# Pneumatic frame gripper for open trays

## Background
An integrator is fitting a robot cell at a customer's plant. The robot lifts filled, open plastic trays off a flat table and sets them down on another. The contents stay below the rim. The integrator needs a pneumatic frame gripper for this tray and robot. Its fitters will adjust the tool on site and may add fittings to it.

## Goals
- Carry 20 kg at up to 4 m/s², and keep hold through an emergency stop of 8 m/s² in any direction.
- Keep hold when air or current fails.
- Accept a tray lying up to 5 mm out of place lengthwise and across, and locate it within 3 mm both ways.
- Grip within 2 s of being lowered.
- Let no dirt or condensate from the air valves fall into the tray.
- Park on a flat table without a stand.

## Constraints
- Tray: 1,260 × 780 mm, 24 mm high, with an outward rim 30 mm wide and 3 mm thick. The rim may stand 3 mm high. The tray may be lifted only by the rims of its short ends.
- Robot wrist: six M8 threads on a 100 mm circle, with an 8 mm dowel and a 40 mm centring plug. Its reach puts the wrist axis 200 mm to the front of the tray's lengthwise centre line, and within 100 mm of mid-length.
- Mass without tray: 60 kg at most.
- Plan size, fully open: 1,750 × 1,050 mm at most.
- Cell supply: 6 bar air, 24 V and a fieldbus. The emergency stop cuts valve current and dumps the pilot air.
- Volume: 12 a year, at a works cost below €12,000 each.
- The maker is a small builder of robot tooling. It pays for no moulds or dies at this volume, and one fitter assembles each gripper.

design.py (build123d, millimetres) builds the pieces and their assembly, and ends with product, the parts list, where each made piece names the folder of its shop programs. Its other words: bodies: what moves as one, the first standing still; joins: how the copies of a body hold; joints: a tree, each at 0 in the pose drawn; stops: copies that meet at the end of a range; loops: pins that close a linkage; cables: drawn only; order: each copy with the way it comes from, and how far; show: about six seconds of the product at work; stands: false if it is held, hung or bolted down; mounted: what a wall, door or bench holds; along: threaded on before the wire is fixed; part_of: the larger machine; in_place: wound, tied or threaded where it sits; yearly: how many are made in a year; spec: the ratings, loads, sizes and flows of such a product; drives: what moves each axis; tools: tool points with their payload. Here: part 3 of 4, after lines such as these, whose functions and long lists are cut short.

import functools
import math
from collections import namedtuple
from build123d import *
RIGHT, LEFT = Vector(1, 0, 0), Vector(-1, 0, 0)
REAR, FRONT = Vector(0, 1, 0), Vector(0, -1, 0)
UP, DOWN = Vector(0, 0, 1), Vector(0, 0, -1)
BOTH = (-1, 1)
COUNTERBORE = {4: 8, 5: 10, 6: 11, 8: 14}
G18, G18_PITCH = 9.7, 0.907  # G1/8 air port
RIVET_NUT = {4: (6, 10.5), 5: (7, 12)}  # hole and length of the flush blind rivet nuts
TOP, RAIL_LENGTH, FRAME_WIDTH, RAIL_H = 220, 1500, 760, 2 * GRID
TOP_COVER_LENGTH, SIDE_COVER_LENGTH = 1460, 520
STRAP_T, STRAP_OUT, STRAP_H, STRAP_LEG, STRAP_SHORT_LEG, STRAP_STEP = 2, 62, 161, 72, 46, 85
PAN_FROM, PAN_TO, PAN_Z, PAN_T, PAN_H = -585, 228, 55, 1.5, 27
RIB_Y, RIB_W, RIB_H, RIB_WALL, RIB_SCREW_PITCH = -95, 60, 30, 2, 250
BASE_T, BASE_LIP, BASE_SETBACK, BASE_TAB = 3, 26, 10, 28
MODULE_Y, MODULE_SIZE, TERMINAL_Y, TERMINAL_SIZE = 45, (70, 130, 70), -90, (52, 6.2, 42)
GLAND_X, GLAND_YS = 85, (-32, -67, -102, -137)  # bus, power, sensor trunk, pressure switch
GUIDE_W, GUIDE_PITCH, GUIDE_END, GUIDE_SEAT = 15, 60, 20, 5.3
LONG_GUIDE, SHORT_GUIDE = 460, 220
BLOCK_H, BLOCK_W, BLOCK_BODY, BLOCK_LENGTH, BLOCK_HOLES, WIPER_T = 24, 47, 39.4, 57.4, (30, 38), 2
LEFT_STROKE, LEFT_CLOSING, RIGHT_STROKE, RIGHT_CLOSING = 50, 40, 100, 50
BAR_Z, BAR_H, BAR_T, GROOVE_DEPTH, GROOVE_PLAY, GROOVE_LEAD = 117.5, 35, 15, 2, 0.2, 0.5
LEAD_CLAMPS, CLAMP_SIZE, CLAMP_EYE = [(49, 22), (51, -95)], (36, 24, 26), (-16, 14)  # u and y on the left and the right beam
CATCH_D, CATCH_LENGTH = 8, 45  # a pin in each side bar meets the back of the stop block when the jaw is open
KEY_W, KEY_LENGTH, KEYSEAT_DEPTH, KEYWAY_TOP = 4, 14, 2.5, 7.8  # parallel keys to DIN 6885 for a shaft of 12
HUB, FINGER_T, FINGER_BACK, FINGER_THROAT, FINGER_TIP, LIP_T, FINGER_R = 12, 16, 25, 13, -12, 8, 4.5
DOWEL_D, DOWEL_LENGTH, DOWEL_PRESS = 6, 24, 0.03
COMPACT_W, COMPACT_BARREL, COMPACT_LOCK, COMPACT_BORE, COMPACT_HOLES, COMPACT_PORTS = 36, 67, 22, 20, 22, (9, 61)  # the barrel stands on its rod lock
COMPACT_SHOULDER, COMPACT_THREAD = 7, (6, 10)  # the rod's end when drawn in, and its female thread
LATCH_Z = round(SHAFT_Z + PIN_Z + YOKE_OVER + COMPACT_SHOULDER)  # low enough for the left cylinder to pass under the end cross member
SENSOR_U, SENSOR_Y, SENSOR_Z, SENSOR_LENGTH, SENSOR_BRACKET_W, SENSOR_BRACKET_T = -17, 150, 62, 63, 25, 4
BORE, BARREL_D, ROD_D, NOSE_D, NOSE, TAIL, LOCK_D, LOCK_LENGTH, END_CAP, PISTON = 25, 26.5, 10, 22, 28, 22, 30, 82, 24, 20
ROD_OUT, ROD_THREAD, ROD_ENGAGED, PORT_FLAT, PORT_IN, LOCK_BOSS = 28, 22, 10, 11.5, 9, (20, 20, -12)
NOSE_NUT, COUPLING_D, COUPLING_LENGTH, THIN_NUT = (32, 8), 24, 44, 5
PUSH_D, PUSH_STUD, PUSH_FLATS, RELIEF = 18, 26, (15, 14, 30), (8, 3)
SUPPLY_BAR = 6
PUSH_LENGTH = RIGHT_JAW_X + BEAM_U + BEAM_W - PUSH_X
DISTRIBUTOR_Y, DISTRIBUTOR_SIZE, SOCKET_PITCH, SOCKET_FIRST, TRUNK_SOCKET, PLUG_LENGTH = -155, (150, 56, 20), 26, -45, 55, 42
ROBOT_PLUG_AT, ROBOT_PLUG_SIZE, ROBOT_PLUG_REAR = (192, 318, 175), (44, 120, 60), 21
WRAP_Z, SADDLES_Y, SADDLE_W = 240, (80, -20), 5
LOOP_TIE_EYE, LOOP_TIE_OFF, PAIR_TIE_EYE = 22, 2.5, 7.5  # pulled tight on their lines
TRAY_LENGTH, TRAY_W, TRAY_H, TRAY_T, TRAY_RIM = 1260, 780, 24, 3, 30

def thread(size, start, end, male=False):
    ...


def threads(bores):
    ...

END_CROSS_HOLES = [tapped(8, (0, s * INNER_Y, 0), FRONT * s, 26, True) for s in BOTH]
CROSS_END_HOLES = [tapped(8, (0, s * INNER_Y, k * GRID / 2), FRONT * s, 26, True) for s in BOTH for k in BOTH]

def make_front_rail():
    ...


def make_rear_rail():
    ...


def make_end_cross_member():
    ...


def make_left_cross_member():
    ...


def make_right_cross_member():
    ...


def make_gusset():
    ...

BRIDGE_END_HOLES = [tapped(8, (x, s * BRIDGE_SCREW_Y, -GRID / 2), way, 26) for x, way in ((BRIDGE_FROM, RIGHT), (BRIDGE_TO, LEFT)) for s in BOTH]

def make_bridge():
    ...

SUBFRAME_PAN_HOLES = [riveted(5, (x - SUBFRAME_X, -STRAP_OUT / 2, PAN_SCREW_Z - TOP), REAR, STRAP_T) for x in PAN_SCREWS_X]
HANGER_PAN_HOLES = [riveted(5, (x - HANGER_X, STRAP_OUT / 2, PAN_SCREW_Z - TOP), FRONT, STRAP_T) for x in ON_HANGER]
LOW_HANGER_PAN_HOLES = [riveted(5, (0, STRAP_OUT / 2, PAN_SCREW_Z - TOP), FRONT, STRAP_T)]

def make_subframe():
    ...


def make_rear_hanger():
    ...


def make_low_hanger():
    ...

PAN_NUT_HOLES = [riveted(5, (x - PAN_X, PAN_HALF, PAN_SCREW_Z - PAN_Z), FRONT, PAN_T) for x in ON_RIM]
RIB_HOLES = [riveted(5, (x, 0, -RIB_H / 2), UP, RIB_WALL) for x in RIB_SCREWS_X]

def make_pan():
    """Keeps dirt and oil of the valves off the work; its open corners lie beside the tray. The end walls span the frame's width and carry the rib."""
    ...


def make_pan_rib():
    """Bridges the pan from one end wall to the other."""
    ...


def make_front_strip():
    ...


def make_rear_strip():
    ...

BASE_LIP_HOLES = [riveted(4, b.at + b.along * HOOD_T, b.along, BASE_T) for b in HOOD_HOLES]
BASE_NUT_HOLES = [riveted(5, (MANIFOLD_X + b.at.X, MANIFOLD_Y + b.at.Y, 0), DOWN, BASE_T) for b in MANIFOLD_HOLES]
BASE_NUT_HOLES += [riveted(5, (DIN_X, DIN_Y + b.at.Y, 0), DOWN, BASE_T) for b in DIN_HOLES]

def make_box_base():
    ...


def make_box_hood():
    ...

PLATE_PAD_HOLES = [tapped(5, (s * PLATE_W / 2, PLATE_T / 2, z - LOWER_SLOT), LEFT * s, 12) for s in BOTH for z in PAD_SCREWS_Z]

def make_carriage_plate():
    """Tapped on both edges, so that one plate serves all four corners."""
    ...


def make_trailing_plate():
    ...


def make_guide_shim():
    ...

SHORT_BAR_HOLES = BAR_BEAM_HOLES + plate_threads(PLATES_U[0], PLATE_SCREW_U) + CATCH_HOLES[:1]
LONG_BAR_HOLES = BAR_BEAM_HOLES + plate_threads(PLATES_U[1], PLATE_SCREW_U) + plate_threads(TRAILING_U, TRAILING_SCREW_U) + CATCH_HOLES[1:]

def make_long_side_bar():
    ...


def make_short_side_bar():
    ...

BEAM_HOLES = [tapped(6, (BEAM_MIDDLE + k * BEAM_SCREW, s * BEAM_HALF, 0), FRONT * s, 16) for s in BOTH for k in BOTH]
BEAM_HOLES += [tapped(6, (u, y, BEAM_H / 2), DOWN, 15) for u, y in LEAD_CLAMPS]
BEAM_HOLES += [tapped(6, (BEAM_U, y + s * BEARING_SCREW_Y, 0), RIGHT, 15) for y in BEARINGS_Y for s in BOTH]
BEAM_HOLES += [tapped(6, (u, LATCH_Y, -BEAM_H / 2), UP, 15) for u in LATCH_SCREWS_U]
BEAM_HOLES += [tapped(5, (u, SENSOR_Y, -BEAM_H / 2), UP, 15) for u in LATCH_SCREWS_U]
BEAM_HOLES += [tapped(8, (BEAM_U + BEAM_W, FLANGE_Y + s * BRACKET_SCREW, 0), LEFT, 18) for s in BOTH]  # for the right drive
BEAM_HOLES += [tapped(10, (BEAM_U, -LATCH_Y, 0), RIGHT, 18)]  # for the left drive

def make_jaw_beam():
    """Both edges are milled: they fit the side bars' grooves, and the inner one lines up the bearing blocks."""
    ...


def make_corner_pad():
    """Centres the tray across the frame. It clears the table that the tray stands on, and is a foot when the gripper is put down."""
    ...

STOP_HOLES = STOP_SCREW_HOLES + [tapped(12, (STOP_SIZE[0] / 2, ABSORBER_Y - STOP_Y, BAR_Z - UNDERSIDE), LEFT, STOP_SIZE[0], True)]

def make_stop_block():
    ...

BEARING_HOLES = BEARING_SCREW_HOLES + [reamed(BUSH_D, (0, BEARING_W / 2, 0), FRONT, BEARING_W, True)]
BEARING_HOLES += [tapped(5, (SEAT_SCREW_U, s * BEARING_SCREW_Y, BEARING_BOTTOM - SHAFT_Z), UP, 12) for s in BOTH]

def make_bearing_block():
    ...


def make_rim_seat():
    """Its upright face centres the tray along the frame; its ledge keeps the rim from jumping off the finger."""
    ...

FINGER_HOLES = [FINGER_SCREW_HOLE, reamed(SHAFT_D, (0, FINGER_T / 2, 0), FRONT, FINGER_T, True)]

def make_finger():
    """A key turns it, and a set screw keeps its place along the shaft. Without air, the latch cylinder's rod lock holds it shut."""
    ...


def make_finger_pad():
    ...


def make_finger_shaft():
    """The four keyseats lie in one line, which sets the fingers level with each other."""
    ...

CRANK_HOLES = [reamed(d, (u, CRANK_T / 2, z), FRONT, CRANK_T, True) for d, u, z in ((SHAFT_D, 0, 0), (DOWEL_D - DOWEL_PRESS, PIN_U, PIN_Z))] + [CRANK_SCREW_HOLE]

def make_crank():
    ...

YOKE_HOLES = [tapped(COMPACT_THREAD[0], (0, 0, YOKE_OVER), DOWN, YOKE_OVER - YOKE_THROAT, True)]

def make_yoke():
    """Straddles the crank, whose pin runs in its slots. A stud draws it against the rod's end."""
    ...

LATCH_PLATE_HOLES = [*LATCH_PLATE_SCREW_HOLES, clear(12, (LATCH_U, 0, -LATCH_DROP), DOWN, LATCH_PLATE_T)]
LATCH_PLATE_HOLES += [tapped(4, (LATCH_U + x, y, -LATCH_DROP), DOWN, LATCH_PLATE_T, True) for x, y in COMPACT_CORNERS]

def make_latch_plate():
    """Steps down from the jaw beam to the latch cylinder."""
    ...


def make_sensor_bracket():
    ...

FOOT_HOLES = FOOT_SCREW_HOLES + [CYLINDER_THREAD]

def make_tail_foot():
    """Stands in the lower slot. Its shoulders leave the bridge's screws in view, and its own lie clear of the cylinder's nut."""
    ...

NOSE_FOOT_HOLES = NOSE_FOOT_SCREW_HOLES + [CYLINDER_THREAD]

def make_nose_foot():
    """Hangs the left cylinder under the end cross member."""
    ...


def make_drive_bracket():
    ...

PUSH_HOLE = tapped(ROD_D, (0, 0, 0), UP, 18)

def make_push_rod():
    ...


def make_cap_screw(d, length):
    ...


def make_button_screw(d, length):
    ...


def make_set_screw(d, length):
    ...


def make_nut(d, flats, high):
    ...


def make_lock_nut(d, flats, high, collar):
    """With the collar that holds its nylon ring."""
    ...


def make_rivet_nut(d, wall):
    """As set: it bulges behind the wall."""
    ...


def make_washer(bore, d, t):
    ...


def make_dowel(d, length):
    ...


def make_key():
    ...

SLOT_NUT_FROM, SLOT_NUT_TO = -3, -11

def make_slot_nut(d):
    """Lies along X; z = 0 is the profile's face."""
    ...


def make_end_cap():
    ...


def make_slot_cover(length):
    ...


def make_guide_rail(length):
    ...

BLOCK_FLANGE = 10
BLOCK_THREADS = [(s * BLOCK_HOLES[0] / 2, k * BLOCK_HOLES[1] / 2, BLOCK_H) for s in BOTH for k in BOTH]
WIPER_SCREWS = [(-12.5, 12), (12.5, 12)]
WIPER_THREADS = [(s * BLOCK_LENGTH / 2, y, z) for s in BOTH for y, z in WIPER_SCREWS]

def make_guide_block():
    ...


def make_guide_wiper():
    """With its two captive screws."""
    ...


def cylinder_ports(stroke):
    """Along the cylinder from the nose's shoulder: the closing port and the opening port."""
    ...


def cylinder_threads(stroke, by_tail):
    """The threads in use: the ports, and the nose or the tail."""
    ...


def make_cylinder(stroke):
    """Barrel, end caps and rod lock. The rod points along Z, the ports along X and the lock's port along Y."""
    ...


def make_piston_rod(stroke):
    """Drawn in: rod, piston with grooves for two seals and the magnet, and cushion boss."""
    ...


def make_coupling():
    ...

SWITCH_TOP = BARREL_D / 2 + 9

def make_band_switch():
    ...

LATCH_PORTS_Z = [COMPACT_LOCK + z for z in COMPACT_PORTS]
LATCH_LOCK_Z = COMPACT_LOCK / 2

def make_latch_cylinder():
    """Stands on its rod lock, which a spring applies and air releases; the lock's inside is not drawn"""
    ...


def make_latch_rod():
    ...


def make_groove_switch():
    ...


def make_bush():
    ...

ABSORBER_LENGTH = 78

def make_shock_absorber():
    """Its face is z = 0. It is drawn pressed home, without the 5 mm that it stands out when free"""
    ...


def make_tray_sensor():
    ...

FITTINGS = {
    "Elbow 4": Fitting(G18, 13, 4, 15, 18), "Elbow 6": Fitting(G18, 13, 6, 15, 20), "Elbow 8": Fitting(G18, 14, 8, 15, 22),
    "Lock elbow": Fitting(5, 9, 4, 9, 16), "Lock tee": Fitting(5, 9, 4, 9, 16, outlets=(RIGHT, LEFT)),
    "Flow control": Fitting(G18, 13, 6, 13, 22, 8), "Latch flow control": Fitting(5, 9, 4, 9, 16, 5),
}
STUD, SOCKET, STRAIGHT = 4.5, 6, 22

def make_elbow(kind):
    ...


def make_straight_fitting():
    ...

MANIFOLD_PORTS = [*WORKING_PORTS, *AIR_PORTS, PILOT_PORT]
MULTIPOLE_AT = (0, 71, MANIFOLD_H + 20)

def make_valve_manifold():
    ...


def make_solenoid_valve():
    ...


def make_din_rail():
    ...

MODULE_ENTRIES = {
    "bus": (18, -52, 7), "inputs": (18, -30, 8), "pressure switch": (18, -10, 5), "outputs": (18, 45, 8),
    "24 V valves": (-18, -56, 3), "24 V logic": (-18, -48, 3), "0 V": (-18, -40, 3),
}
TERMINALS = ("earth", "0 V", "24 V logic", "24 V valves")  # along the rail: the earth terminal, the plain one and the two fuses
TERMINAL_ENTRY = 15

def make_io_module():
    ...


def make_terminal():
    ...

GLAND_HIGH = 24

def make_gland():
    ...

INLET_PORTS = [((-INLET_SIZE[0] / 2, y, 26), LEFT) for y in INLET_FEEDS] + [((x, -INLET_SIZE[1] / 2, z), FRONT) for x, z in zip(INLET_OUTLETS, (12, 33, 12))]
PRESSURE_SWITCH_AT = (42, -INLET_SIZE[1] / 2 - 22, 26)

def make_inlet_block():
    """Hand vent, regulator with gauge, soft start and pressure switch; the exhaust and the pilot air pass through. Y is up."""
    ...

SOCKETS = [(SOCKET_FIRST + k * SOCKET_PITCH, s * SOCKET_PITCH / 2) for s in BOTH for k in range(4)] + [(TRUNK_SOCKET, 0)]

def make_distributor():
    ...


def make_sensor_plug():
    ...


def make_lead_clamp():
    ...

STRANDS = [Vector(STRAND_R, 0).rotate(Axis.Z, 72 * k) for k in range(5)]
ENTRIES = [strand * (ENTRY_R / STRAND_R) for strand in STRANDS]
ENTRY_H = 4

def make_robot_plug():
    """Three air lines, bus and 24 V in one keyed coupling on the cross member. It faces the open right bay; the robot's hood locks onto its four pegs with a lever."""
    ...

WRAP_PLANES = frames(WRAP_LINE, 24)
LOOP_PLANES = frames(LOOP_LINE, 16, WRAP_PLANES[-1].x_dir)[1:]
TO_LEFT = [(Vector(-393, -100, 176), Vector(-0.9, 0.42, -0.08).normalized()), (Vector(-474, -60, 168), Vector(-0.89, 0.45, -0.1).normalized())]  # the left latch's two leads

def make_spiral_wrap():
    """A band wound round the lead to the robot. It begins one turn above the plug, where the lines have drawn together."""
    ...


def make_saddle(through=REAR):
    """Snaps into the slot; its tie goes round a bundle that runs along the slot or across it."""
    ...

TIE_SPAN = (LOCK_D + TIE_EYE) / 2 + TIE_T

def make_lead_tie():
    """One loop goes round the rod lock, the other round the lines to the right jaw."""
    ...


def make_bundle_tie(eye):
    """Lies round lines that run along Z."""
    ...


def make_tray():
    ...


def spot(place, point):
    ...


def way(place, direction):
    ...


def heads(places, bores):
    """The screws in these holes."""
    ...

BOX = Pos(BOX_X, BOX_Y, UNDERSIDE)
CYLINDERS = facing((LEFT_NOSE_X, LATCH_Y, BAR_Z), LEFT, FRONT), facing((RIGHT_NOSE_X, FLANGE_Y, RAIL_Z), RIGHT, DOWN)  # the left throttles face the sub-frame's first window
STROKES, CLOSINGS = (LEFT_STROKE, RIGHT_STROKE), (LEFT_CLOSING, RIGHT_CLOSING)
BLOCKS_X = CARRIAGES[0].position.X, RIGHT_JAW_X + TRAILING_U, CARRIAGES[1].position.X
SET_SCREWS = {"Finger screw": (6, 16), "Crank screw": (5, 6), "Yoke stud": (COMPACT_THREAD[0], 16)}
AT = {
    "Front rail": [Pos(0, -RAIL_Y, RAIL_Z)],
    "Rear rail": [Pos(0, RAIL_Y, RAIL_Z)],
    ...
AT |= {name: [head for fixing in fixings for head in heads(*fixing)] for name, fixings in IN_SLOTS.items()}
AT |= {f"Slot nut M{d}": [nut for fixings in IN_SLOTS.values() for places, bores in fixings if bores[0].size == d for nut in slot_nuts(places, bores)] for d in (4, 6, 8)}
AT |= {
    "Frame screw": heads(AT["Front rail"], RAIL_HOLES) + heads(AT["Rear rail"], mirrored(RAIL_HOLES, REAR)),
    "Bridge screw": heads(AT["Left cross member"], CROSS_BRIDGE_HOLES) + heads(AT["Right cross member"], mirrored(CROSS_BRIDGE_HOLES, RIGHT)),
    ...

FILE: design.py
# Blind rivet nuts: their thread, the wall that they are set in, and the pieces with their holes
RIVETED = {
    "Rivet nut M4": (4, BASE_T, {"Box base": BASE_LIP_HOLES}),
    "Rivet nut M5": (5, BASE_T, {"Box base": BASE_NUT_HOLES}),
    "Strip nut": (5, STRAP_T, {"Sub-frame": SUBFRAME_PAN_HOLES, "Rear hanger": HANGER_PAN_HOLES, "Low hanger": LOW_HANGER_PAN_HOLES}),
    "Rim nut": (5, PAN_T, {"Pan": PAN_NUT_HOLES}),
    "Rib nut": (5, RIB_WALL, {"Pan rib": RIB_HOLES}),
}
AT |= {name: [nut for piece, bores in walls.items() for nut in heads(AT[piece], bores)] for name, (_, _, walls) in RIVETED.items()}

# Thread and length. Every screw that has no lock nut goes in with medium threadlocker, which is not drawn
CAP_SCREWS = {
    "Frame screw": (8, 50), "Bridge screw": (8, 50), "Gusset screw": (8, 20), "Nose foot screw": (8, 25), "Plate screw": (6, 20), "Clamp screw": (6, 30), "Bracket screw": (8, 25),
    "Stop screw": (6, 35), "Tail foot screw": (6, 25), "Inlet screw": (6, 35), "Plug screw": (6, 35), "Trailing screw": (6, 20), "Beam screw": (6, 20),
    "Bearing screw": (6, 50), "Latch plate screw": (6, 35), "Block screw": (5, 20), "Pad screw": (5, 40), "Seat screw": (5, 30),
    "Sensor bracket screw": (5, 16), "Manifold screw": (5, 35), "Guide screw": (4, 20), "Distributor screw": (4, 25), "Latch cylinder screw": (4, 90),
}
BUTTON_SCREWS = {"Strap screw": (6, 12), "Base screw": (6, 12), "Strip screw": (5, 20), "Rib screw": (5, 16), "Top-hat screw": (5, 16), "Hood screw": (4, 12)}


# ---------------------------------------------------------------- tubes and leads

BLUE, BLACK, YELLOW, GREY, GREEN, ORANGE = "#1878c8 plastic", "black rubber", "#d2c030 plastic", "#b4b4b0 plastic", "#4f9a3a plastic", "#b8641e plastic"


def port(name, k, point, out):
    """Where a lead enters copy k of a piece, and the way that it points out of it."""
    return spot(AT[name][k], point), way(AT[name][k], out)


def elbow(name, k, out=RIGHT):
    return port(name, k, out * (FITTINGS[name].reach - SOCKET / 2) + UP * FITTINGS[name].high, out)


def plug(k, side=0):
    return port("Sensor plug", k, (0, side, PLUG_LENGTH), UP)


def module(entry):
    return port("IO module", 0, (*MODULE_ENTRIES[entry][:2], MODULE_SIZE[2] - SOCKET / 2), UP)


def terminal(rail, side):
    return spot(AT["Earth terminal"][0], (side * TERMINAL_ENTRY, TERMINALS.index(rail) * TERMINAL_SIZE[1], TERMINAL_SIZE[2] - SOCKET / 2)), UP


def shifted(points, *offset):
    return [Vector(p) + Vector(*offset) for p in points]


def lead(d, finish, start, points, end, jaw="frame", jaw_points=()):
    """A tube or cable from one port to another. A point is a place, or a place with its direction."""
    stations = [("frame", *start)] + [(body, *(p if isinstance(p[0], Vector) else (Vector(p), None))) for body, part in (("frame", points), (jaw, jaw_points)) for p in (q if not isinstance(q, Vector) else tuple(q) for q in part)]
    stations.append((jaw, end[0], -end[1]))
    through = []
    for k, (body, at, ahead) in enumerate(stations):
        if ahead is None:
            before, after = at - stations[k - 1][1], stations[k + 1][1] - at
            ahead = before.normalized() * after.length + after.normalized() * before.length
        through.append([body, [round(v, 2) for v in at], [round(v, 3) for v in ahead.normalized()]])
    return {"d": d, "finish": finish, "through": through}


def along_planes(planes, strand):
    return [(plane.from_local_coords(STRANDS[strand]), plane.z_dir) for plane in planes]


def into_box(k):
    """Up through gland k."""
    return [(spot(BOX, (GLAND_X, GLAND_YS[k], z)), UP) for z in (-BASE_T - GLAND_HIGH - 2, 10)]


def robot_lead(d, finish, strand, points, end):
    return lead(d, finish, (Vector(ROBOT_PLUG_AT) + ENTRIES[strand] + UP * (ENTRY_H - SOCKET / 2), UP), along_planes(WRAP_PLANES[1:], strand) + points, end)


def through_clamp(k, sign, offset):
    """Through the lead clamp on a jaw beam."""
    clamp = AT["Lead clamp"][k]
    return [(spot(clamp, (CLAMP_EYE[0] + offset[0], sign * s * (CLAMP_SIZE[1] / 2 + 1), CLAMP_EYE[1] + offset[1])), way(clamp, REAR * sign)) for s in BOTH]


def hung(k):
    """Line k of ten in the cross saddle: three rows of three, and one beside them."""
    y, z = (8 * (k // 3 - 1), 8 * (k % 3 - 1)) if k < 9 else (-13, 0)
    return port("Cross saddle", 0, (0, y, WRAP_Z - TOP + z), RIGHT)


def tied(k):
    """Line k of five in the tie on the right cylinder."""
    return port("Lead tie", 0, Vector(TIE_SPAN, 0) + Vector(4.5, 0).rotate(Axis.Z, 72 * k), UP)


def paired(side):
    """Side by side through the ties on the left latch's leads."""
    return [port("Pair tie", k, RIGHT * (2.1 * side), UP) for k in range(len(TO_LEFT))]


CORES = {"earth": GREEN, "0 V": BLUE, "24 V logic": ORANGE, "24 V valves": BLACK}
COIL_AT, COIL_R, COIL_TURNS = Vector(-391, -190, 170), 38, 2
COIL_UP, COIL_AXIS = (REAR + UP).normalized(), (FRONT + UP).normalized()
COIL = [(COIL_AT - (COIL_UP * math.cos(a) + RIGHT * math.sin(a)) * COIL_R + COIL_AXIS * 0.8 * a, COIL_UP * math.sin(a) - RIGHT * math.cos(a)) for a in (k * math.pi / 3 for k in range(6 * COIL_TURNS + 1))]
TO_FRONT = [(-104, 190, 116), (-99, 60, 112), (-93, -50, 112), (-45, -118, 112)]
UNDER_BRIDGE = [(-235, -160, 101), (-100, -146, 100)]
UP_TO_CYLINDER = [(225, -147, 135), (300, -163, 190)]
PAST_NOSE = [(500, -182, 197)]
OVER_PUSH_ROD = [(640, -165, 212), (690, -172, 196), (699, -160, 158)]

# Supply, all from the robot through its plug:
#   6 bar in 8 mm tube -> inlet block -> valve terminal; the exhaust returns in 8 mm tube.
#     5/3 exhaust-centre valves -> 6 mm to the jaw cylinders and 4 mm to the latch cylinders.
#     Before each move the controller fills the side that is about to exhaust, with the locks still set, so that no piston lunges.
#     Twin 3/2 normally closed valve -> 4 mm to each side's rod locks: a tee on the jaw cylinder, then the latch cylinder.
#     The locks are released only while jaws or fingers move, and by the working air itself: they are set for carrying, and whenever air or current fails.
#   Pilot air from the cell's safety valve -> inlet block -> 6 mm to the valve terminal's pilot port.
#   The cell's stop button dumps the pilot air and cuts 24 V valves. Either lets every spool spring home, so the cylinders stop driving and all four locks set.
#     Both sides of each piston empty, and nothing moves again until the controller releases the locks.
#     A jaw's lock of 350 N then bears 284 N of tray and jaw at 1 g; a latch's lock of 150 N bears 82 N of payload on the fingers' tips at 8 m/s2 upwards.
#   24 V logic, 0.5 A, fused 2 A: orange core -> first fuse terminal -> I/O module -> inputs 1 to 10 by the black trunk and the distributor, input 11 the pressure switch.
#   24 V valves, 0.5 A, fused 2 A: black core -> second fuse terminal -> I/O module -> outputs 1 to 10 by the multipole cable to the ten solenoids.
#   0 V of both: blue core -> plain terminal -> I/O module. Earth: green core -> earth terminal -> top-hat rail and box base. The four cores come in the orange cable.
#   Every switch and sensor has one three-core lead: 24 V, 0 V and its signal. The two switches of a latch share a plug.
#   Fieldbus: green cable -> I/O module.
CABLES = [
    *[robot_lead(8, BLUE, strand, along_planes(LOOP_PLANES, strand) + [(x, 245, z), (x + 14, 297, z)], port("Straight fitting", k, (0, 0, STRAIGHT - SOCKET / 2), UP))
      for k, (strand, x, z) in enumerate(((4, -108, 162), (0, -103, 184), (1, -97, 206)))],
    robot_lead(6.5, GREEN, 2, [(372, -155, 210), (422, -37, 176), (400, 115, 150), (305, 203, 134), (195, 205, 100), (70, 115, 96), (-10, 89, 94), (-85, 124, 80), (-180, 112, 68), *into_box(0), (-236, 108, 215), (-298, 122, 254), (-355, 131, 246)], module("bus")),
    robot_lead(7, ORANGE, 3, [(366, -142, 193), (405, -25, 166), (384, 112, 138), (300, 190, 110), (195, 192, 100), (68, 125, 106), (-8, 112, 108), (-90, 102, 92), (-178, 76, 66), into_box(1)[0]], (into_box(1)[1][0], DOWN)),
    *[lead(2.5, CORES[rail], (into_box(1)[1][0] + Vector(x, y, 0), UP), [(-245, 68 + 2 * y, 200 + 3 * k), (-345, 50 + 5 * k, 218)], terminal(rail, 1))
      for k, (rail, (x, y)) in enumerate(zip(TERMINALS, ((-1.4, -1.4), (1.4, -1.4), (-1.4, 1.4), (1.4, 1.4))))],
    *[lead(2.5, CORES[rail], terminal(rail, -1), [(-400, 79 + k, 234 - 6 * k), (-402, 124 - 2 * k, 244 - 6 * k)], module(rail)) for k, rail in enumerate(TERMINALS[1:])],
    lead(8, GREY, module("outputs"), [(-342, 246, 252), (-285, 290, 240)], port("Valve manifold", 0, MULTIPOLE_AT, UP)),
    lead(5, BLACK, port("Inlet block", 0, PRESSURE_SWITCH_AT, FRONT), [(66, 300, 98), (20, 248, 80), (-60, 150, 70), (-150, 20, 66), (-205, 2, 76), *into_box(3), (-245, 18, 228), (-285, 128, 252), (-345, 172, 254)], module("pressure switch")),
    lead(8, BLACK, plug(8), [(-282, -96, 190), (-270, -85, 258), (-200, -28, 282), (-152, 50, 268), (-120, 100, 200), (-122, 76, 104), (-176, 46, 66), *into_box(2), (-238, 44, 212), (-295, 108, 238), (-350, 148, 243)], module("inputs")),
    lead(8, BLUE, elbow("Elbow 8", 2), [(-120, 320, 127)], elbow("Elbow 8", 1)),
    lead(8, BLUE, elbow("Elbow 8", 3), [(-120, 300, 127)], elbow("Elbow 8", 0)),
    lead(6, BLACK, elbow("Elbow 6", 4), [(22, 268, 122), (-30, 258, 108), (-130, 280, 120), (Vector(-235, 280, 125), LEFT)], elbow("Elbow 6", 5)),
    # Left unit
    lead(6, BLUE, elbow("Elbow 6", 0), [(-348, 163, 110), (-372, 110, 80), (Vector(-374, 50, 68), FRONT)], elbow("Flow control", 1)),
    lead(6, BLUE, elbow("Elbow 6", 1), [(-380, 187, 116), (-455, 160, 94), (-475, 105, 75), (Vector(-476, 50, 68), FRONT)], elbow("Flow control", 0)),
    *[lead(4, BLUE, elbow("Elbow 4", k), shifted([(-420, 199, 124), (-482, 145, 134), (-478, 50, 148)], -7 * k, 13 * k, 0), elbow("Latch flow control", k), "left jaw", [(Vector(-590, -18, LATCH_Z + z), LEFT)]) for k, z in enumerate(LATCH_PORTS_Z)],
    lead(4, BLACK, elbow("Elbow 4", 4), [(-420, 148, 124), (-500, 132, 120), (-548, 100, 140)], elbow("Lock tee", 0)),
    lead(4, BLACK, elbow("Lock tee", 0, LEFT), [(-535, 4, 155), (-490, -22, 150), (-490, -36, 108)], elbow("Lock elbow", 0), "left jaw", [(Vector(-590, -18, LATCH_Z + LATCH_LOCK_Z), LEFT)]),
    lead(4, YELLOW, plug(3, 2), [(-310, -124, 176), *paired(1)], port("Groove switch", 0, (COMPACT_W / 2, 0, 0), RIGHT), "left jaw", [(-600, -2, 152), (-690, 12, 146), *through_clamp(0, 1, (-2.1, 0)), (-698, -50, 138)]),
    lead(4, YELLOW, plug(3, -2), [(-310, -120, 179), *paired(-1)], port("Groove switch", 1, (COMPACT_W / 2, 0, 0), RIGHT), "left jaw", [(-600, 3, 150), (-692, 17, 146), *through_clamp(0, 1, (2.1, 0)), (-696, -56, 156)]),
    lead(4, YELLOW, plug(2), [(-300, -146, 173), (-350, -127, 168), (-425, -94, 158), (-449, -52, 125)], port("Band switch", 0, (0, SWITCH_TOP, 0), REAR)),
    lead(4, YELLOW, plug(7), [(-320, -120, 150), (-382, -104, 142), (-399, -62, 121)], port("Band switch", 1, (0, SWITCH_TOP, 0), REAR)),
    lead(4.5, GREY, plug(1), [(-300, -182, 168), (-348, -211, 150), *COIL, (-470, -212, 138), (-540, -162, 112)], port("Tray sensor", 0, (0, 0, SENSOR_LENGTH), UP), "left jaw", [(Vector(-642, -150, 156), LEFT)]),
    # Right unit
    lead(6, BLUE, elbow("Elbow 6", 2), [(-150, 226, 122), *TO_FRONT, hung(0), (200, -130, 138)], elbow("Flow control", 3)),
    lead(6, BLUE, elbow("Elbow 6", 3), [(-148, 238, 122), *shifted(TO_FRONT, 7, 7, 0), hung(1), (290, -118, 126), (352, -134, 146)], elbow("Flow control", 2)),
    *[lead(4, BLUE, elbow("Elbow 4", 2 + k), [(-145, 250 + 13 * k, 122), *shifted(TO_FRONT, 14 + 5 * k, 14, -6 - 5 * k), hung(2 + 3 * k), *shifted(UP_TO_CYLINDER, 6, 10 + 4 * k, -4), tied(3 + k), *shifted(PAST_NOSE, 0, 4 * k, -6)],
           elbow("Latch flow control", 2 + k), "right jaw", [(572, -176 + 4 * k, 186), (606 - 5 * k, -115, 160 + 10 * k), (578, -22, 129 + 42 * k)]) for k in (0, 1)],
    lead(4, BLACK, elbow("Elbow 4", 5), [(-160, 158, 122), (-112, 20, 122), (-92, -62, 120), (-35, -112, 119), hung(9), (225, -112, 120), (330, -116, 124), (385, -158, 168)], elbow("Lock tee", 1)),
    lead(4, BLACK, elbow("Lock tee", 1, LEFT), [(500, -170, 180)], elbow("Lock elbow", 1), "right jaw", [(568, -166, 174), (596, -112, 144), (574, -22, 108)]),
    lead(4, BLACK, plug(6), [(-282, -155, 108), *shifted(UNDER_BRIDGE, 0, 8, 0), hung(3), (212, -122, 134), (236, -140, 172)], port("Band switch", 3, (0, SWITCH_TOP, 0), REAR)),
    lead(4, BLACK, plug(5), [(-264, -165, 114), *shifted(UNDER_BRIDGE, 0, 3, -4), hung(4), (290, -128, 120), (334, -142, 170)], port("Band switch", 2, (0, SWITCH_TOP, 0), REAR)),
    lead(4, BLACK, plug(4, 2), [(-276, -190, 126), *shifted(UNDER_BRIDGE, 0, -3, 0), hung(6), *UP_TO_CYLINDER, tied(0), *shifted(PAST_NOSE, 0, 2, 3)],
         port("Groove switch", 2, (COMPACT_W / 2, 0, 0), RIGHT), "right jaw", [*OVER_PUSH_ROD, *through_clamp(1, 1, (-2, -2)), (682, -10, 140), (671, 28, 132)]),
    lead(4, BLACK, plug(4, -2), [(-276, -194, 126), *shifted(UNDER_BRIDGE, 0, -7, 0), hung(7), *shifted(UP_TO_CYLINDER, 0, -4, 0), tied(1), *shifted(PAST_NOSE, 0, -2, 4)],
         port("Groove switch", 3, (COMPACT_W / 2, 0, 0), RIGHT), "right jaw", [*shifted(OVER_PUSH_ROD, 3, -4, 0), *through_clamp(1, 1, (2, -2)), (686, -5, 149), (673, 36, 158)]),
    lead(4.5, BLACK, plug(0), [(-290, -200, 146), (-280, -188, 108), *shifted(UNDER_BRIDGE, 20, -12, 0), hung(8), *shifted(UP_TO_CYLINDER, 0, 5, 2), tied(2), *shifted(PAST_NOSE, 0, -4, -1)],
         port("Tray sensor", 1, (0, 0, SENSOR_LENGTH), UP), "right jaw", [*shifted(OVER_PUSH_ROD, -8, 12, 6), *through_clamp(1, 1, (0, 2)), (684, 20, 168), (652, 122, 165)]),
    # A spare lead ends in a plug beside the loop, and carries nothing
    lead(4.5, BLACK, (Vector(ROBOT_PLUG_AT) + DOWN * (SOCKET / 2), UP), [(plane.origin, plane.z_dir) for plane in WRAP_PLANES[1:] + LOOP_PLANES[:5]] + [(386, 135, 126), (362, 165, 112)], port("Spare plug", 0, UP * PLUG_LENGTH, UP)),
]


def placed(name, piece):
    return [place * piece for place in AT[name]]


def screws(name):
    make, sizes = next(kind for kind in ((make_cap_screw, CAP_SCREWS), (make_button_screw, BUTTON_SCREWS), (make_set_screw, SET_SCREWS)) if name in kind[1])
    return placed(name, make(*sizes[name]))


def rivet_nuts(name):
    return placed(name, make_rivet_nut(*RIVETED[name][:2]))


if __name__ == "__main__":
    assembly = Compound(children=[
        *placed("Front rail", make_front_rail()),  # Front rail
        *placed("Rear rail", make_rear_rail()),  # Rear rail
        *placed("End cross member", make_end_cross_member()),  # End cross member
        *placed("Left cross member", make_left_cross_member()),  # Left cross member
        *placed("Right cross member", make_right_cross_member()),  # Right cross member
        *placed("Bridge", make_bridge()),  # Bridge
        *placed("Gusset", make_gusset()),  # Gusset

        *placed("End cap", make_end_cap()),  # End cap
        *placed("Top slot cover", make_slot_cover(TOP_COVER_LENGTH)),  # Top slot cover
        *placed("Side slot cover", make_slot_cover(SIDE_COVER_LENGTH)),  # Side slot cover
        *placed("Sub-frame", make_subframe()),  # Sub-frame
        *placed("Rear hanger", make_rear_hanger()),  # Rear hanger
        *placed("Low hanger", make_low_hanger()),  # Low hanger
        *placed("Pan", make_pan()),  # Pan
        *placed("Pan rib", make_pan_rib()),  # Pan rib
        *placed("Front strip", make_front_strip()),  # Front strip
        *placed("Rear strip", make_rear_strip()),  # Rear strip
        *placed("Box base", make_box_base()),  # Box base
        *placed("Box hood", make_box_hood()),  # Box hood
        *placed("Valve manifold", make_valve_manifold()),  # Valve manifold
        *placed("Solenoid valve", make_solenoid_valve()),  # Solenoid valve
        *placed("Top-hat rail", make_din_rail()),  # Top-hat rail
        *placed("IO module", make_io_module()),  # IO module
        *placed("Earth terminal", make_terminal()),  # Earth terminal
        *placed("Terminal", make_terminal()),  # Terminal
        *placed("Fuse terminal", make_terminal()),  # Fuse terminal
        *placed("Gland", make_gland()),  # Gland
        *placed("Gland nut", make_nut(16, 20, 5)),  # Gland nut
        *placed("Inlet block", make_inlet_block()),  # Inlet block
        *placed("Straight fitting", make_straight_fitting()),  # Straight fitting
        *placed("Elbow 4", make_elbow("Elbow 4")),  # Elbow 4
        *placed("Elbow 6", make_elbow("Elbow 6")),  # Elbow 6
        *placed("Elbow 8", make_elbow("Elbow 8")),  # Elbow 8
        *placed("Lock elbow", make_elbow("Lock elbow")),  # Lock elbow
        *placed("Lock tee", make_elbow("Lock tee")),  # Lock tee
        *placed("Flow control", make_elbow("Flow control")),  # Flow control
        *placed("Latch flow control", make_elbow("Latch flow control")),  # Latch flow control
        *placed("Distributor", make_distributor()),  # Distributor
        *placed("Sensor plug", make_sensor_plug()),  # Sensor plug
        *placed("Robot plug", make_robot_plug()),  # Robot plug
        *placed("Spare plug", make_sensor_plug()),  # Spare plug
        *placed("Spiral wrap", make_spiral_wrap()),  # Spiral wrap
        *placed("Saddle", make_saddle()),  # Saddle
        *placed("Cross saddle", make_saddle(RIGHT)),  # Cross saddle
        *placed("Lead tie", make_lead_tie()),  # Lead tie
        *placed("Loop tie", make_bundle_tie(LOOP_TIE_EYE)),  # Loop tie
        *placed("Pair tie", make_bundle_tie(PAIR_TIE_EYE)),  # Pair tie
        *placed("Short guide", make_guide_rail(SHORT_GUIDE)),  # Short guide
        *placed("Long guide", make_guide_rail(LONG_GUIDE)),  # Long guide
        *placed("Guide block", make_guide_block()),  # Guide block
        *placed("Guide wiper", make_guide_wiper()),  # Guide wiper
        *placed("Guide shim", make_guide_shim()),  # Guide shim
        *placed("Stop block", make_stop_block()),  # Stop block
        *placed("Shock absorber", make_shock_absorber()),  # Shock absorber
        *placed("Carriage plate", make_carriage_plate()),  # Carriage plate
        *placed("Trailing plate", make_trailing_plate()),  # Trailing plate
        *placed("Short side bar", make_short_side_bar()),  # Short side bar
        *placed("Long side bar", make_long_side_bar()),  # Long side bar
        *placed("Jaw beam", make_jaw_beam()),  # Jaw beam
        *placed("Corner pad", make_corner_pad()),  # Corner pad
        *placed("Bearing block", make_bearing_block()),  # Bearing block
        *placed("Bush", make_bush()),  # Bush
        *placed("Rim seat", make_rim_seat()),  # Rim seat
        *placed("Finger shaft", make_finger_shaft()),  # Finger shaft
        *placed("Finger", make_finger()),  # Finger
        *placed("Finger pad", make_finger_pad()),  # Finger pad
        *placed("Crank", make_crank()),  # Crank
        *placed("Yoke", make_yoke()),  # Yoke
        *placed("Latch plate", make_latch_plate()),  # Latch plate
        *placed("Latch cylinder", make_latch_cylinder()),  # Latch cylinder
        *placed("Latch rod", make_latch_rod()),  # Latch rod
        *placed("Groove switch", make_groove_switch()),  # Groove switch
        *placed("Sensor bracket", make_sensor_bracket()),  # Sensor bracket
        *placed("Tray sensor", make_tray_sensor()),  # Tray sensor
        *placed("Nose foot", make_nose_foot()),  # Nose foot
        *placed("Tail foot", make_tail_foot()),  # Tail foot
        *placed("Left cylinder", make_cylinder(LEFT_STROKE)),  # Left cylinder
        *placed("Right cylinder", make_cylinder(RIGHT_STROKE)),  # Right cylinder
        *placed("Left piston rod", make_piston_rod(LEFT_STROKE)),  # Left piston rod
        *placed("Right piston rod", make_piston_rod(RIGHT_STROKE)),  # Right piston rod
        *placed("Band switch", make_band_switch()),  # Band switch
        *placed("Coupling", make_coupling()),  # Coupling
        *placed("Push rod", make_push_rod()),  # Push rod
        *placed("Drive bracket", make_drive_bracket()),  # Drive bracket
        *placed("Lead clamp", make_lead_clamp()),  # Lead clamp
        *placed("Crank pin", make_dowel(DOWEL_D, DOWEL_LENGTH)),  # Crank pin
        *placed("Catch pin", make_dowel(CATCH_D, CATCH_LENGTH)),  # Catch pin
        *placed("Key", make_key()),  # Key
        *placed("Absorber nut", make_nut(12, 18, 6)),  # Absorber nut
        *placed("Sensor nut", make_nut(12, 18, 6)),  # Sensor nut
        *placed("Cylinder nut", make_nut(NOSE_D, *NOSE_NUT)),  # Cylinder nut
        *placed("Rod nut", make_nut(ROD_D, 16, THIN_NUT)),  # Rod nut
        *placed("Stud nut", make_nut(ROD_D, 16, THIN_NUT)),  # Stud nut
        *placed("Push rod nut", make_lock_nut(ROD_D, 16, 8.4, 3)),  # Push rod nut
        *placed("Push rod washer", make_washer(10.5, 20, 2)),  # Push rod washer
        *rivet_nuts("Rivet nut M4"),  # Rivet nut M4
        *rivet_nuts("Rivet nut M5"),  # Rivet nut M5
        *rivet_nuts("Strip nut"),  # Strip nut
        *rivet_nuts("Rim nut"),  # Rim nut
        *rivet_nuts("Rib nut"),  # Rib nut
        *placed("Slot nut M4", make_slot_nut(4)),  # Slot nut M4
        *placed("Slot nut M6", make_slot_nut(6)),  # Slot nut M6
        *placed("Slot nut M8", make_slot_nut(8)),  # Slot nut M8
        *placed("Tray", make_tray()),  # Tray
        *screws("Frame screw"),  # Frame screw
        *screws("Bridge screw"),  # Bridge screw
        *screws("Gusset screw"),  # Gusset screw
        *screws("Strap screw"),  # Strap screw
        *screws("Strip screw"),  # Strip screw
        *screws("Rib screw"),  # Rib screw
        *screws("Base screw"),  # Base screw
        *screws("Hood screw"),  # Hood screw
        *screws("Manifold screw"),  # Manifold screw
        *screws("Top-hat screw"),  # Top-hat screw
        *screws("Inlet screw"),  # Inlet screw
        *screws("Distributor screw"),  # Distributor screw
        *screws("Plug screw"),  # Plug screw
        *screws("Guide screw"),  # Guide screw
        *screws("Stop screw"),  # Stop screw
        *screws("Block screw"),  # Block screw
        *screws("Plate screw"),  # Plate screw
        *screws("Trailing screw"),  # Trailing screw
        *screws("Beam screw"),  # Beam screw
        *screws("Pad screw"),  # Pad screw
        *screws("Bearing screw"),  # Bearing screw
        *screws("Seat screw"),  # Seat screw
        *screws("Finger screw"),  # Finger screw
        *screws("Crank screw"),  # Crank screw
        *screws("Yoke stud"),  # Yoke stud
        *screws("Latch plate screw"),  # Latch plate screw
        *screws("Latch cylinder screw"),  # Latch cylinder screw
        *screws("Sensor bracket screw"),  # Sensor bracket screw
        *screws("Nose foot screw"),  # Nose foot screw
        *screws("Tail foot screw"),  # Tail foot screw
        *screws("Bracket screw"),  # Bracket screw
        *screws("Clamp screw"),  # Clamp screw
    ])


# ---------------------------------------------------------------- the product


def copies(name, side=0):
    """The names of a piece's copies: all, or those on the left (-1) or the right (1) of the bridge."""
    return [f"{name}-{k + 1}" for k, place in enumerate(AT[name]) if side * place.position.X >= 0]


def all_copies(names, side=0):
    return [copy for name in names for copy in copies(name, side)]


def place_of(copy):
    name, _, number = copy.rpartition("-")
    return AT[name][int(number) - 1]


def put(names, come_from, travel):
    return {"put": names, "from": list(come_from), "travel": travel}


def fit(name, travel, side=0, out=UP):
    """Steps that bring each copy in along its own direction `out`."""
    batches = {}
    for copy in copies(name, side):
        batches.setdefault(tuple(round(v, 3) + 0 for v in way(place_of(copy), out)), []).append(copy)
    return [put(names, come_from, travel) for come_from, names in batches.items()]


def drive_in(*names, side=0):
    return [step for name in names for step in fit(name, (CAP_SCREWS | BUTTON_SCREWS | SET_SCREWS)[name][1] + 30, side)]


def nuts_in(test, come_from, travel):
    return put([c for c in all_copies(f"Slot nut M{d}" for d in (4, 6, 8)) if test(place_of(c).position)], come_from, travel)


def end_unit(side, name, bar):
    """Built on the bench round the finger shaft; then it is lifted into the frame and moved forward into the grooves of its front plates."""
    out = RIGHT * side
    across = REAR * side
    one = lambda piece, n=0: [copies(piece, side)[n]]

    def bearing(n, come_from, travel):
        """The bush is pressed into its block first; the finger follows over its key."""
        group = f"{name} bearing {n + 1}"
        pressed = [{"put": one("Bearing block", n)}, put(one("Bush", n), come_from, 25)]
        return [{"group": group, "steps": pressed}, put(["@" + group], come_from, travel), put(one("Key", n), UP, 10), put(one("Finger", n), come_from, travel)]

    steps = [
        {"put": one("Finger shaft")},
        *bearing(1, -across, 330), put(one("Key", 3), UP, 10),
        {"group": f"{name} crank", "steps": [{"put": one("Crank")}, put(one("Yoke"), UP, 60), put(one("Crank pin"), across, 30)]}, put([f"@{name} crank"], across, 300),
        *bearing(0, -across, 70), *bearing(2, across, 70),
        *drive_in("Finger screw", "Crank screw", side=side),
        put(copies("Finger pad", side), -out, 30),
        put(one("Jaw beam"), out, 30), *drive_in("Bearing screw", side=side),
        put(copies("Rim seat", side), DOWN, 30), *drive_in("Seat screw", side=side),
        put(one("Latch plate"), -out, 120), *drive_in("Latch plate screw", side=side),
        {"group": f"{name} latch", "steps": [{"put": one("Latch cylinder") + one("Latch rod")}, *drive_in("Yoke stud", side=side)]}, put([f"@{name} latch"], UP, 40), *drive_in("Latch cylinder screw", side=side),
        put(copies("Groove switch", side), UP, 60), *fit("Latch flow control", 8, side), *fit("Lock elbow", 8, side),
        put(one("Sensor bracket"), DOWN, 20), *drive_in("Sensor bracket screw", side=side),
        put(one("Tray sensor"), UP, 60), *fit("Sensor nut", 45, side),
        put(one("Lead clamp"), UP, 20), *drive_in("Clamp screw", side=side),
    ]
    for n, outward in enumerate((-across, across)):
        group = f"{name} side {n + 1}"
        steps += [{"group": group, "steps": [{"put": one(bar, n)}, put(one("Catch pin", n), outward, CATCH_LENGTH + 5)]}, put(["@" + group], outward, 20)]
    return [{"group": name, "steps": steps + drive_in("Beam screw", side=side)}, {"put": ["@" + name], "path": [list(REAR * (2 * GROOVE_DEPTH)), list(DOWN * TOP)]}]


def on_rail(outward, *names):
    """Steps that bring these pieces in from the side, on the front rail or the rear one."""
    return [put([c for c in copies(name) if place_of(c).position.dot(outward) > 0], outward, 40) for name in names]


def jaw_drive(side, name, hand, foot):
    """The cylinder takes its switches and is screwed into its foot on the bench, where it has room to turn; then it takes its fittings and what sits on its rod."""
    out = RIGHT * side
    one = lambda piece, n=0: [copies(piece, side)[n]]
    steps = [
        {"put": [f"{hand} cylinder-1", f"{hand} piston rod-1"]}, put(one("Band switch"), -out, 200), put(one("Band switch", 1), -out, 100),
        put(one("Cylinder nut"), LEFT, 110 if side < 0 else 25), put(one(foot), LEFT, 110 if side < 0 else 25),
        *fit("Flow control", 8, side), *fit("Lock tee", 8, side),
        put(one("Rod nut"), out, 25), put(one("Coupling"), out, 20), put(one("Stud nut"), out, 20),
    ]
    return [{"group": name, "steps": steps}, {"put": ["@" + name], "path": [[60 if side < 0 else 25, 0, 0], [0, 0, 130 * side]]}, *drive_in(f"{foot} screw")]


def guides(name, side):
    """A guide goes on with its blocks on it."""
    steps = []
    for rail in copies(name):
        same_side = [c for c in all_copies(("Guide block", "Guide wiper"), side) if place_of(c).position.Y * place_of(rail).position.Y > 0]
        steps.append(put([rail, *same_side], way(place_of(rail), UP), 30))
    return steps


def guide_screws():
    """The blocks are pushed aside for the screws that they cover."""
    covered = lambda screw: min(abs(place_of(screw).position.X - x) for x in BLOCKS_X) < BLOCK_LENGTH / 2 + WIPER_T + COUNTERBORE[4] / 2 + 1
    aside = {c: [-75 if place_of(c).position.X > BLOCKS_X[1] + GUIDE_PITCH else 75, 0, 0] for c in all_copies(("Guide block", "Guide wiper"))}
    steps = drive_in("Guide screw")
    return [step | {"put": [c for c in step["put"] if not covered(c)]} for step in steps] + [step | {"put": list(filter(covered, step["put"])), "aside": aside} for step in steps]


def made(folder, material, finish, holes=()):
    return {"folder": folder, "material": material, "finish": finish, **({"threads": threads(holes)} if threads(holes) else {})}


def bought(name, material, finish, grams=None, **more):
    return {"bought": name, "material": material, "finish": finish, **({"grams": grams} if grams else {}), **more}


PROFILE, PLATE, SHEET, STAINLESS, ACETAL = "aluminium 6063-T6", "aluminium 6061-T6", "aluminium 5052-H32", "stainless steel 304", "acetal (POM)"
SILVER, DARK, STEEL = "anodised aluminium", "#4d4f45 anodised aluminium", "stainless steel"
GUIDE = "ball guide size 15 with flange blocks"
JAW_CYLINDER = "round air cylinder ISO 6432 25 x {} with cushions, magnet and spring-applied rod lock 350 N, 6 bar"
LATCH_CYLINDER = "compact air cylinder 20 x 30 with magnet and spring-applied rod lock 150 N, 6 bar"
VALVE_TERMINAL = "valve terminal with outside pilot air: four 5/3 exhaust-centre and a twin 3/2 normally closed valve, 24 V 1 W, G1/8 ports underneath"
BRIGHT_SCREWS = ("Block screw", "Plate screw")  # on the dark plates
SWIVELS = {1: "swivel push-in elbow with hex socket", 2: "swivel push-in tee with hex socket"}

PIECES = {
    "Front rail": made("front_rail", PROFILE, SILVER),
    "Rear rail": made("rear_rail", PROFILE, SILVER),
    "End cross member": made("end_cross_member", PROFILE, SILVER, END_CROSS_HOLES),
    "Left cross member": made("left_cross_member", PROFILE, SILVER, CROSS_END_HOLES),
    "Right cross member": made("right_cross_member", PROFILE, SILVER, CROSS_END_HOLES),
    "Bridge": made("bridge", PLATE, SILVER, BRIDGE_END_HOLES),
    "Gusset": made("gusset", PLATE, SILVER),
    "Sub-frame": made("subframe", STAINLESS, STEEL),
    "Rear hanger": made("rear_hanger", STAINLESS, STEEL),
    "Low hanger": made("low_hanger", STAINLESS, STEEL),
    "Pan": made("pan", SHEET, "#625e52 paint"),
    "Pan rib": made("pan_rib", PROFILE, SILVER),
    "Front strip": made("front_strip", PLATE, SILVER),
    "Rear strip": made("rear_strip", PLATE, SILVER),
    "Box base": made("box_base", SHEET, "aluminium"),
    "Box hood": made("box_hood", SHEET, "#d2d2cb paint"),
    "Carriage plate": made("carriage_plate", PLATE, DARK, PLATE_PAD_HOLES),
    "Trailing plate": made("trailing_plate", PLATE, DARK),
    "Guide shim": made("guide_shim", STAINLESS, STEEL),
    "Short side bar": made("short_side_bar", PLATE, SILVER, SHORT_BAR_HOLES),
    "Long side bar": made("long_side_bar", PLATE, SILVER, LONG_BAR_HOLES),
    "Jaw beam": made("jaw_beam", PLATE, SILVER, BEAM_HOLES),
    "Corner pad": made("corner_pad", ACETAL, "white plastic"),
    "Stop block": made("stop_block", PLATE, SILVER, STOP_HOLES),
    "Bearing block": made("bearing_block", PLATE, SILVER, BEARING_HOLES),
    "Rim seat": made("rim_seat", ACETAL, "white plastic"),
    "Finger": made("finger", PLATE, SILVER, FINGER_HOLES),
    "Finger pad": made("finger_pad", "rubber NBR", "black rubber"),
    "Finger shaft": made("finger_shaft", STAINLESS, STEEL),
    "Crank": made("crank", STAINLESS, STEEL, CRANK_HOLES),
    "Yoke": made("yoke", "phosphor bronze", "bronze", YOKE_HOLES),
    "Latch plate": made("latch_plate", PLATE, SILVER, LATCH_PLATE_HOLES),
    "Sensor bracket": made("sensor_bracket", STAINLESS, STEEL),
    "Tail foot": made("tail_foot", PLATE, SILVER, FOOT_HOLES),
    "Nose foot": made("nose_foot", PLATE, SILVER, NOSE_FOOT_HOLES),
    "Drive bracket": made("drive_bracket", PLATE, SILVER),
    "Push rod": made("push_rod", "stainless steel 303", STEEL) | {"threads": threads([PUSH_HOLE]) + [thread(ROD_D, UP * (PUSH_LENGTH + PUSH_STUD), UP * (PUSH_LENGTH + RELIEF[1]), True)]},
    "End cap": bought("end cap with ribbed pegs for profile 40 x 80, slot 8", "PA6-GF30", "black plastic"),
    "Top slot cover": bought("cover strip for slot 8, 1460 long", "PP", "#b9bbb8 plastic"),
    "Side slot cover": bought("cover strip for slot 8, 520 long", "PP", "#b9bbb8 plastic"),
    "Short guide": bought(GUIDE, "bearing steel 100Cr6", "steel", 320),
    "Long guide": bought(GUIDE, "bearing steel 100Cr6", "steel", 670),
    "Guide block": bought(GUIDE, "bearing steel 100Cr6", "steel", 170, threads=[thread(5, at, Vector(at) + DOWN * BLOCK_FLANGE) for at in BLOCK_THREADS] + [thread(2.5, (x, y, z), (x - math.copysign(7, x), y, z)) for x, y, z in WIPER_THREADS]),
    "Guide wiper": bought(GUIDE, "PA6", "#8c1c20 plastic", 1, threads=[thread(2.5, (0, y, z), (-5, y, z), True) for y, z in WIPER_SCREWS]),
    "Left cylinder": bought(JAW_CYLINDER.format(LEFT_STROKE), STAINLESS, STEEL, 380, threads=cylinder_threads(LEFT_STROKE, False)),
    "Right cylinder": bought(JAW_CYLINDER.format(RIGHT_STROKE), STAINLESS, STEEL, 405, threads=cylinder_threads(RIGHT_STROKE, True)),
    "Left piston rod": bought(JAW_CYLINDER.format(LEFT_STROKE), STAINLESS, "chrome", 160, threads=[thread(ROD_D, UP * (NOSE + ROD_OUT), UP * (NOSE + ROD_OUT - ROD_THREAD), True)]),
    "Right piston rod": bought(JAW_CYLINDER.format(RIGHT_STROKE), STAINLESS, "chrome", 190, threads=[thread(ROD_D, UP * (NOSE + ROD_OUT), UP * (NOSE + ROD_OUT - ROD_THREAD), True)]),
    "Latch cylinder": bought(LATCH_CYLINDER, PROFILE, SILVER, 240, threads=[thread(5, (0, -COMPACT_W / 2, z), (0, 6 - COMPACT_W / 2, z)) for z in (LATCH_LOCK_Z, *LATCH_PORTS_Z)]),
    "Latch rod": bought(LATCH_CYLINDER, STAINLESS, "chrome", 55, threads=[thread(COMPACT_THREAD[0], DOWN * COMPACT_SHOULDER, UP * (COMPACT_THREAD[1] - COMPACT_SHOULDER))]),
    "Coupling": bought("self-aligning rod coupling M10 x 1.25", "steel C45", "zinc steel", 130, threads=[thread(ROD_D, UP * 0, UP * 20), thread(ROD_D, UP * (COUPLING_LENGTH + ROD_THREAD), UP * COUPLING_LENGTH, True)]),
    "Cylinder nut": bought("mounting nut M22 x 1.5", "steel C45", "zinc steel", threads=[thread(NOSE_D, UP * 0, UP * NOSE_NUT[1])]),
    "Shock absorber": bought("elastomer shock absorber M12 x 1 with fixed stop", "steel C45", "blackened steel", 55, threads=[thread(12, DOWN * 5, DOWN * ABSORBER_LENGTH, True)]),
    "Bush": bought("flanged polymer plain bearing 12 x 14 x 17", ACETAL, "#3a3a3a plastic"),
    "Band switch": bought("magnetic cylinder switch 24 V PNP with band clamp for bore 25", "PA6", "black plastic", 8),
    "Groove switch": bought("magnetic cylinder switch 24 V PNP with clamp screw for T-groove", "PA6", "black plastic", 3),
    "Tray sensor": bought("light sensor M12 x 1 with background suppression, 24 V PNP, set to 50 mm", "brass C360", "nickel", 25, threads=[thread(12, UP * 0, UP * (SENSOR_LENGTH - 5), True)]),
    "Lead clamp": bought("cable clamp block 10 mm", "PA6", "#b9bbb8 plastic"),
    "Valve manifold": bought(VALVE_TERMINAL, PROFILE, SILVER, 820, threads=[thread(G18, (x, y, 0), (x, y, 8)) for x, y in MANIFOLD_PORTS]),
    "Solenoid valve": bought(VALVE_TERMINAL, PROFILE, "#9a9c9e plastic", 140),
    "Top-hat rail": bought("top-hat rail EN 60715 35 x 7.5, 280 long", "galvanised steel DX51D", "zinc steel"),
    "IO module": bought("fieldbus I/O module 24 V 3 W, 16 inputs, 16 outputs 0.5 A", "PC V0", "#c9cac5 plastic", 330),
    "Earth terminal": bought("earth terminal block 2.5 mm2 for top-hat rail", "PA6 V0", "#7fae2e plastic", 14),
    "Terminal": bought("terminal block 2.5 mm2 24 A for top-hat rail", "PA6 V0", "#2a62b4 plastic", 10),
    "Fuse terminal": bought("terminal block with fuse 24 V 2 A for top-hat rail", "PA6 V0", "grey plastic", 14),
    "Gland": bought("cable gland M16 x 1.5 for 4.5 to 10 mm", "PA6", "grey plastic", threads=[thread(16, UP * 0, DOWN * 9, True)]),
    "Gland nut": bought("lock nut M16 x 1.5 for cable gland", "PA6", "grey plastic", threads=[thread(16, UP * 0, UP * 5)]),
    "Inlet block": bought("air inlet unit G1/8 with hand vent, regulator, gauge, soft start and pressure switch 24 V", PLATE, "#d4d4cc plastic", 650, threads=[thread(G18, at, Vector(at) - out * 8) for at, out in INLET_PORTS]),
    "Straight fitting": bought("push-in fitting G1/8 for 8 mm tube", "brass C360", "nickel", 14, threads=[thread(G18, UP * 0, DOWN * STUD, True)]),
    **{name: bought(f"{'one-way flow control' if f.throttle else SWIVELS[len(f.outlets)]} {'G1/8' if f.stud == G18 else 'M5'} with sealing ring, for {f.tube} mm tube", "brass C360", "#2a5a9a plastic" if f.throttle else "black plastic", 2 * f.stud,
                    threads=[thread(f.stud, UP * 0, DOWN * STUD, True)]) for name, f in FITTINGS.items()},
    "Distributor": bought("sensor distributor, 8 x M12 and trunk socket, 24 V 4 A", "PBT-GF30", "black plastic", 210, threads=[thread(12, (x, y, DISTRIBUTOR_SIZE[2]), (x, y, DISTRIBUTOR_SIZE[2] - 9)) for x, y in SOCKETS]),
    "Sensor plug": bought("keyed plug M12 x 1, moulded on its lead", "PA6", "#d8d8d4 plastic", 14, threads=[thread(12, UP * 0, DOWN * 7, True)]),
    "Robot plug": bought("keyed, lever-locked multi-coupling for 3 x 8 mm air, fieldbus and 24 V 4 A", "PA6-GF30", "#22303a plastic", 320),
    "Spare plug": bought("keyed plug M12 x 1 with a cap, moulded on its lead", "PA6", "black plastic", 14),
    "Spiral wrap": bought("spiral cable wrap 32 mm", "HDPE", "white plastic", flexible=True),
    "Saddle": bought("cable tie on a saddle for slot 8", "PA6", "white plastic"),
    "Cross saddle": bought("cable tie across a saddle for slot 8", "PA6", "black plastic"),
    "Lead tie": bought("cable tie with two loops", "PA6", "black plastic"),
    "Loop tie": bought("cable tie 4.8 x 120", "PA6", "black plastic"),
    "Pair tie": bought("cable tie 4.8 x 120", "PA6", "black plastic"),
    **{f"Slot nut M{d}": bought(f"T-slot nut M{d} for slot 8", "steel C45", "zinc steel", threads=[thread(d, UP * SLOT_NUT_FROM, UP * SLOT_NUT_TO)]) for d in (4, 6, 8)},
    **{name: bought(f"blind rivet nut M{d}, knurled, with a flush head", "cold-heading steel C10C", "zinc steel", set=True, threads=[thread(d, DOWN * (RIVET_NUT[d][1] - d - 1), DOWN * RIVET_NUT[d][1])]) for name, (d, _, _) in RIVETED.items()},
    **{name: {"bought": f"ISO4762 M{d}x{length}"} | ({"finish": "zinc steel"} if name in BRIGHT_SCREWS else {}) for name, (d, length) in CAP_SCREWS.items()},
    **{name: {"bought": f"ISO7380 M{d}x{length}"} for name, (d, length) in BUTTON_SCREWS.items()},
    **{name: {"bought": f"ISO4026 M{d}x{length}"} for name, (d, length) in SET_SCREWS.items()},
    "Crank pin": {"bought": f"ISO2338 {DOWEL_D}x{DOWEL_LENGTH}"},
    "Catch pin": {"bought": f"ISO2338 {CATCH_D}x{CATCH_LENGTH}"},
    "Key": bought(f"parallel key DIN 6885 A {KEY_W} x {KEY_W} x {KEY_LENGTH}", "steel C45", "steel"),
    "Absorber nut": {"bought": "ISO4035 M12x1"},
    "Sensor nut": {"bought": "ISO4035 M12x1"},
    "Rod nut": {"bought": "ISO4035 M10x1.25"},
    "Stud nut": {"bought": "ISO4035 M10x1.25"},
    "Push rod nut": {"bought": "ISO10511 M10x1.25"},
    "Push rod washer": {"bought": "ISO7089 M10"},
    "Tray": bought(f"workpiece tray {TRAY_LENGTH} x {TRAY_W}", "PS", "white plastic", prop=True),
}

ON_JAW = ["Guide block", "Guide wiper", "Guide shim", "Carriage plate", "Trailing plate", "Short side bar", "Long side bar", "Catch pin", "Jaw beam", "Corner pad", "Bearing block", "Bush", "Rim seat", "Latch plate", "Latch cylinder",
          "Groove switch", "Latch flow control", "Lock elbow", "Sensor bracket", "Tray sensor", "Sensor nut", "Lead clamp", "Left piston rod", "Right piston rod", "Coupling", "Rod nut", "Stud nut", "Push rod", "Drive bracket",
          "Push rod washer", "Push rod nut", "Block screw", "Plate screw", "Trailing screw", "Beam screw", "Pad screw", "Bearing screw", "Seat screw", "Latch plate screw", "Latch cylinder screw",
          "Sensor bracket screw", "Clamp screw", "Bracket screw"]
ON_SHAFT = ["Finger shaft", "Key", "Finger", "Finger pad", "Crank", "Crank pin", "Finger screw", "Crank screw"]
HANDS = {"left": -1, "right": 1}
JAW_PULL = round(SUPPLY_BAR / 10 * math.pi / 4 * (BORE**2 - ROD_D**2))
JAW_PUSH = round(SUPPLY_BAR / 10 * math.pi / 4 * BORE**2)
LATCH_PULL = round(SUPPLY_BAR / 10 * math.pi / 4 * (COMPACT_BORE**2 - ROD_D**2))
LATCH_PUSH = round(SUPPLY_BAR / 10 * math.pi / 4 * COMPACT_BORE**2)
PAYLOAD, GRAVITY, ROBOT_ACCELERATION = 20, 9.81, 4  # kg and m/s2
LATCH_TORQUE = round((GRAVITY + ROBOT_ACCELERATION) * PAYLOAD / 2 * -FINGER_TIP)  # with the whole load on the fingers' tips


def pairs(first, second, join, each=1):
    return [[a, copies(second)[k // each], join] for k, a in enumerate(copies(first))]


def air_into(fitting, k, cylinder, chamber):
    """From a flow control's tube socket into its cylinder."""
    return {"of": "air", "bar": SUPPLY_BAR, "in": list(elbow(fitting, k)[0]), "out": list(spot(cylinder, chamber)), "bore": 1.5}


FLOWS = [air_into("Flow control", 2 * k + n, CYLINDERS[k], (0, (BORE + ROD_D) / 4, z + (2 * n - 1) * (END_CAP - 4))) for k in (0, 1) for n, z in enumerate(cylinder_ports(STROKES[k]))]
FLOWS += [air_into("Latch flow control", 2 * k + n, AT["Latch cylinder"][k], chamber) for k in (0, 1) for n, chamber in enumerate(((7.5, 0, COMPACT_LOCK + 20), (0, 0, COMPACT_LOCK + 60)))]


product = {
    "name": "Pneumatic aluminium frame gripper",
    "yearly": 12,
    "part_of": "industrial robot",
    "stands": False,
    "mounted": ["Bridge-1"],
    "pieces": PIECES,
    "bodies": {
        "frame": ["Bridge-1"],
        **{f"{hand} jaw": all_copies(ON_JAW, side) for hand, side in HANDS.items()},
        **{f"{hand} yoke": all_copies(("Latch rod", "Yoke stud", "Yoke"), side) for hand, side in HANDS.items()},
        **{f"{hand} fingers": all_copies(ON_SHAFT, side) for hand, side in HANDS.items()},
    },
    "joins": [
        *[[cap, "Front rail-1" if place_of(cap).position.Y < 0 else "Rear rail-1", "press"] for cap in copies("End cap")],
        ["Top slot cover-1", "Front rail-1", "snap"],
        *[[cover, "Rear rail-1", "snap"] for cover in ["Top slot cover-2", *copies("Side slot cover")]],
        *pairs("Saddle", "Right cross member", "snap", 2),
        ["Cross saddle-1", "Right cross member-1", "snap"],
        ["Lead tie-1", "Right cylinder-1", "tie"],
        *pairs("Saddle", "Spiral wrap", "tie", 2),
        *[[nut, f"{piece}-1", "crimp"] for name, (_, _, walls) in RIVETED.items() for nut, piece in zip(copies(name), [piece for piece, bores in walls.items() for _ in bores])],  # they go in straight and are upset with a setting tool
        *[[pin, bar, "press"] for pin, bar in zip(copies("Catch pin"), all_copies(("Short side bar", "Long side bar")))],
        *pairs("Bush", "Bearing block", "press"),
        *pairs("Crank pin", "Crank", "press"),
        *pairs("Finger pad", "Finger", "glue"),
        *pairs("Groove switch", "Latch cylinder", "clamp", 2),  # each by a set screw of its own, which is not drawn
        *[[switch, f"{hand.title()} cylinder-1", "clamp"] for hand, side in HANDS.items() for switch in copies("Band switch", side)],
        *[[device, "Top-hat rail-1", "snap"] for device in all_copies(("IO module", "Earth terminal", "Terminal", "Fuse terminal"))],
    ],
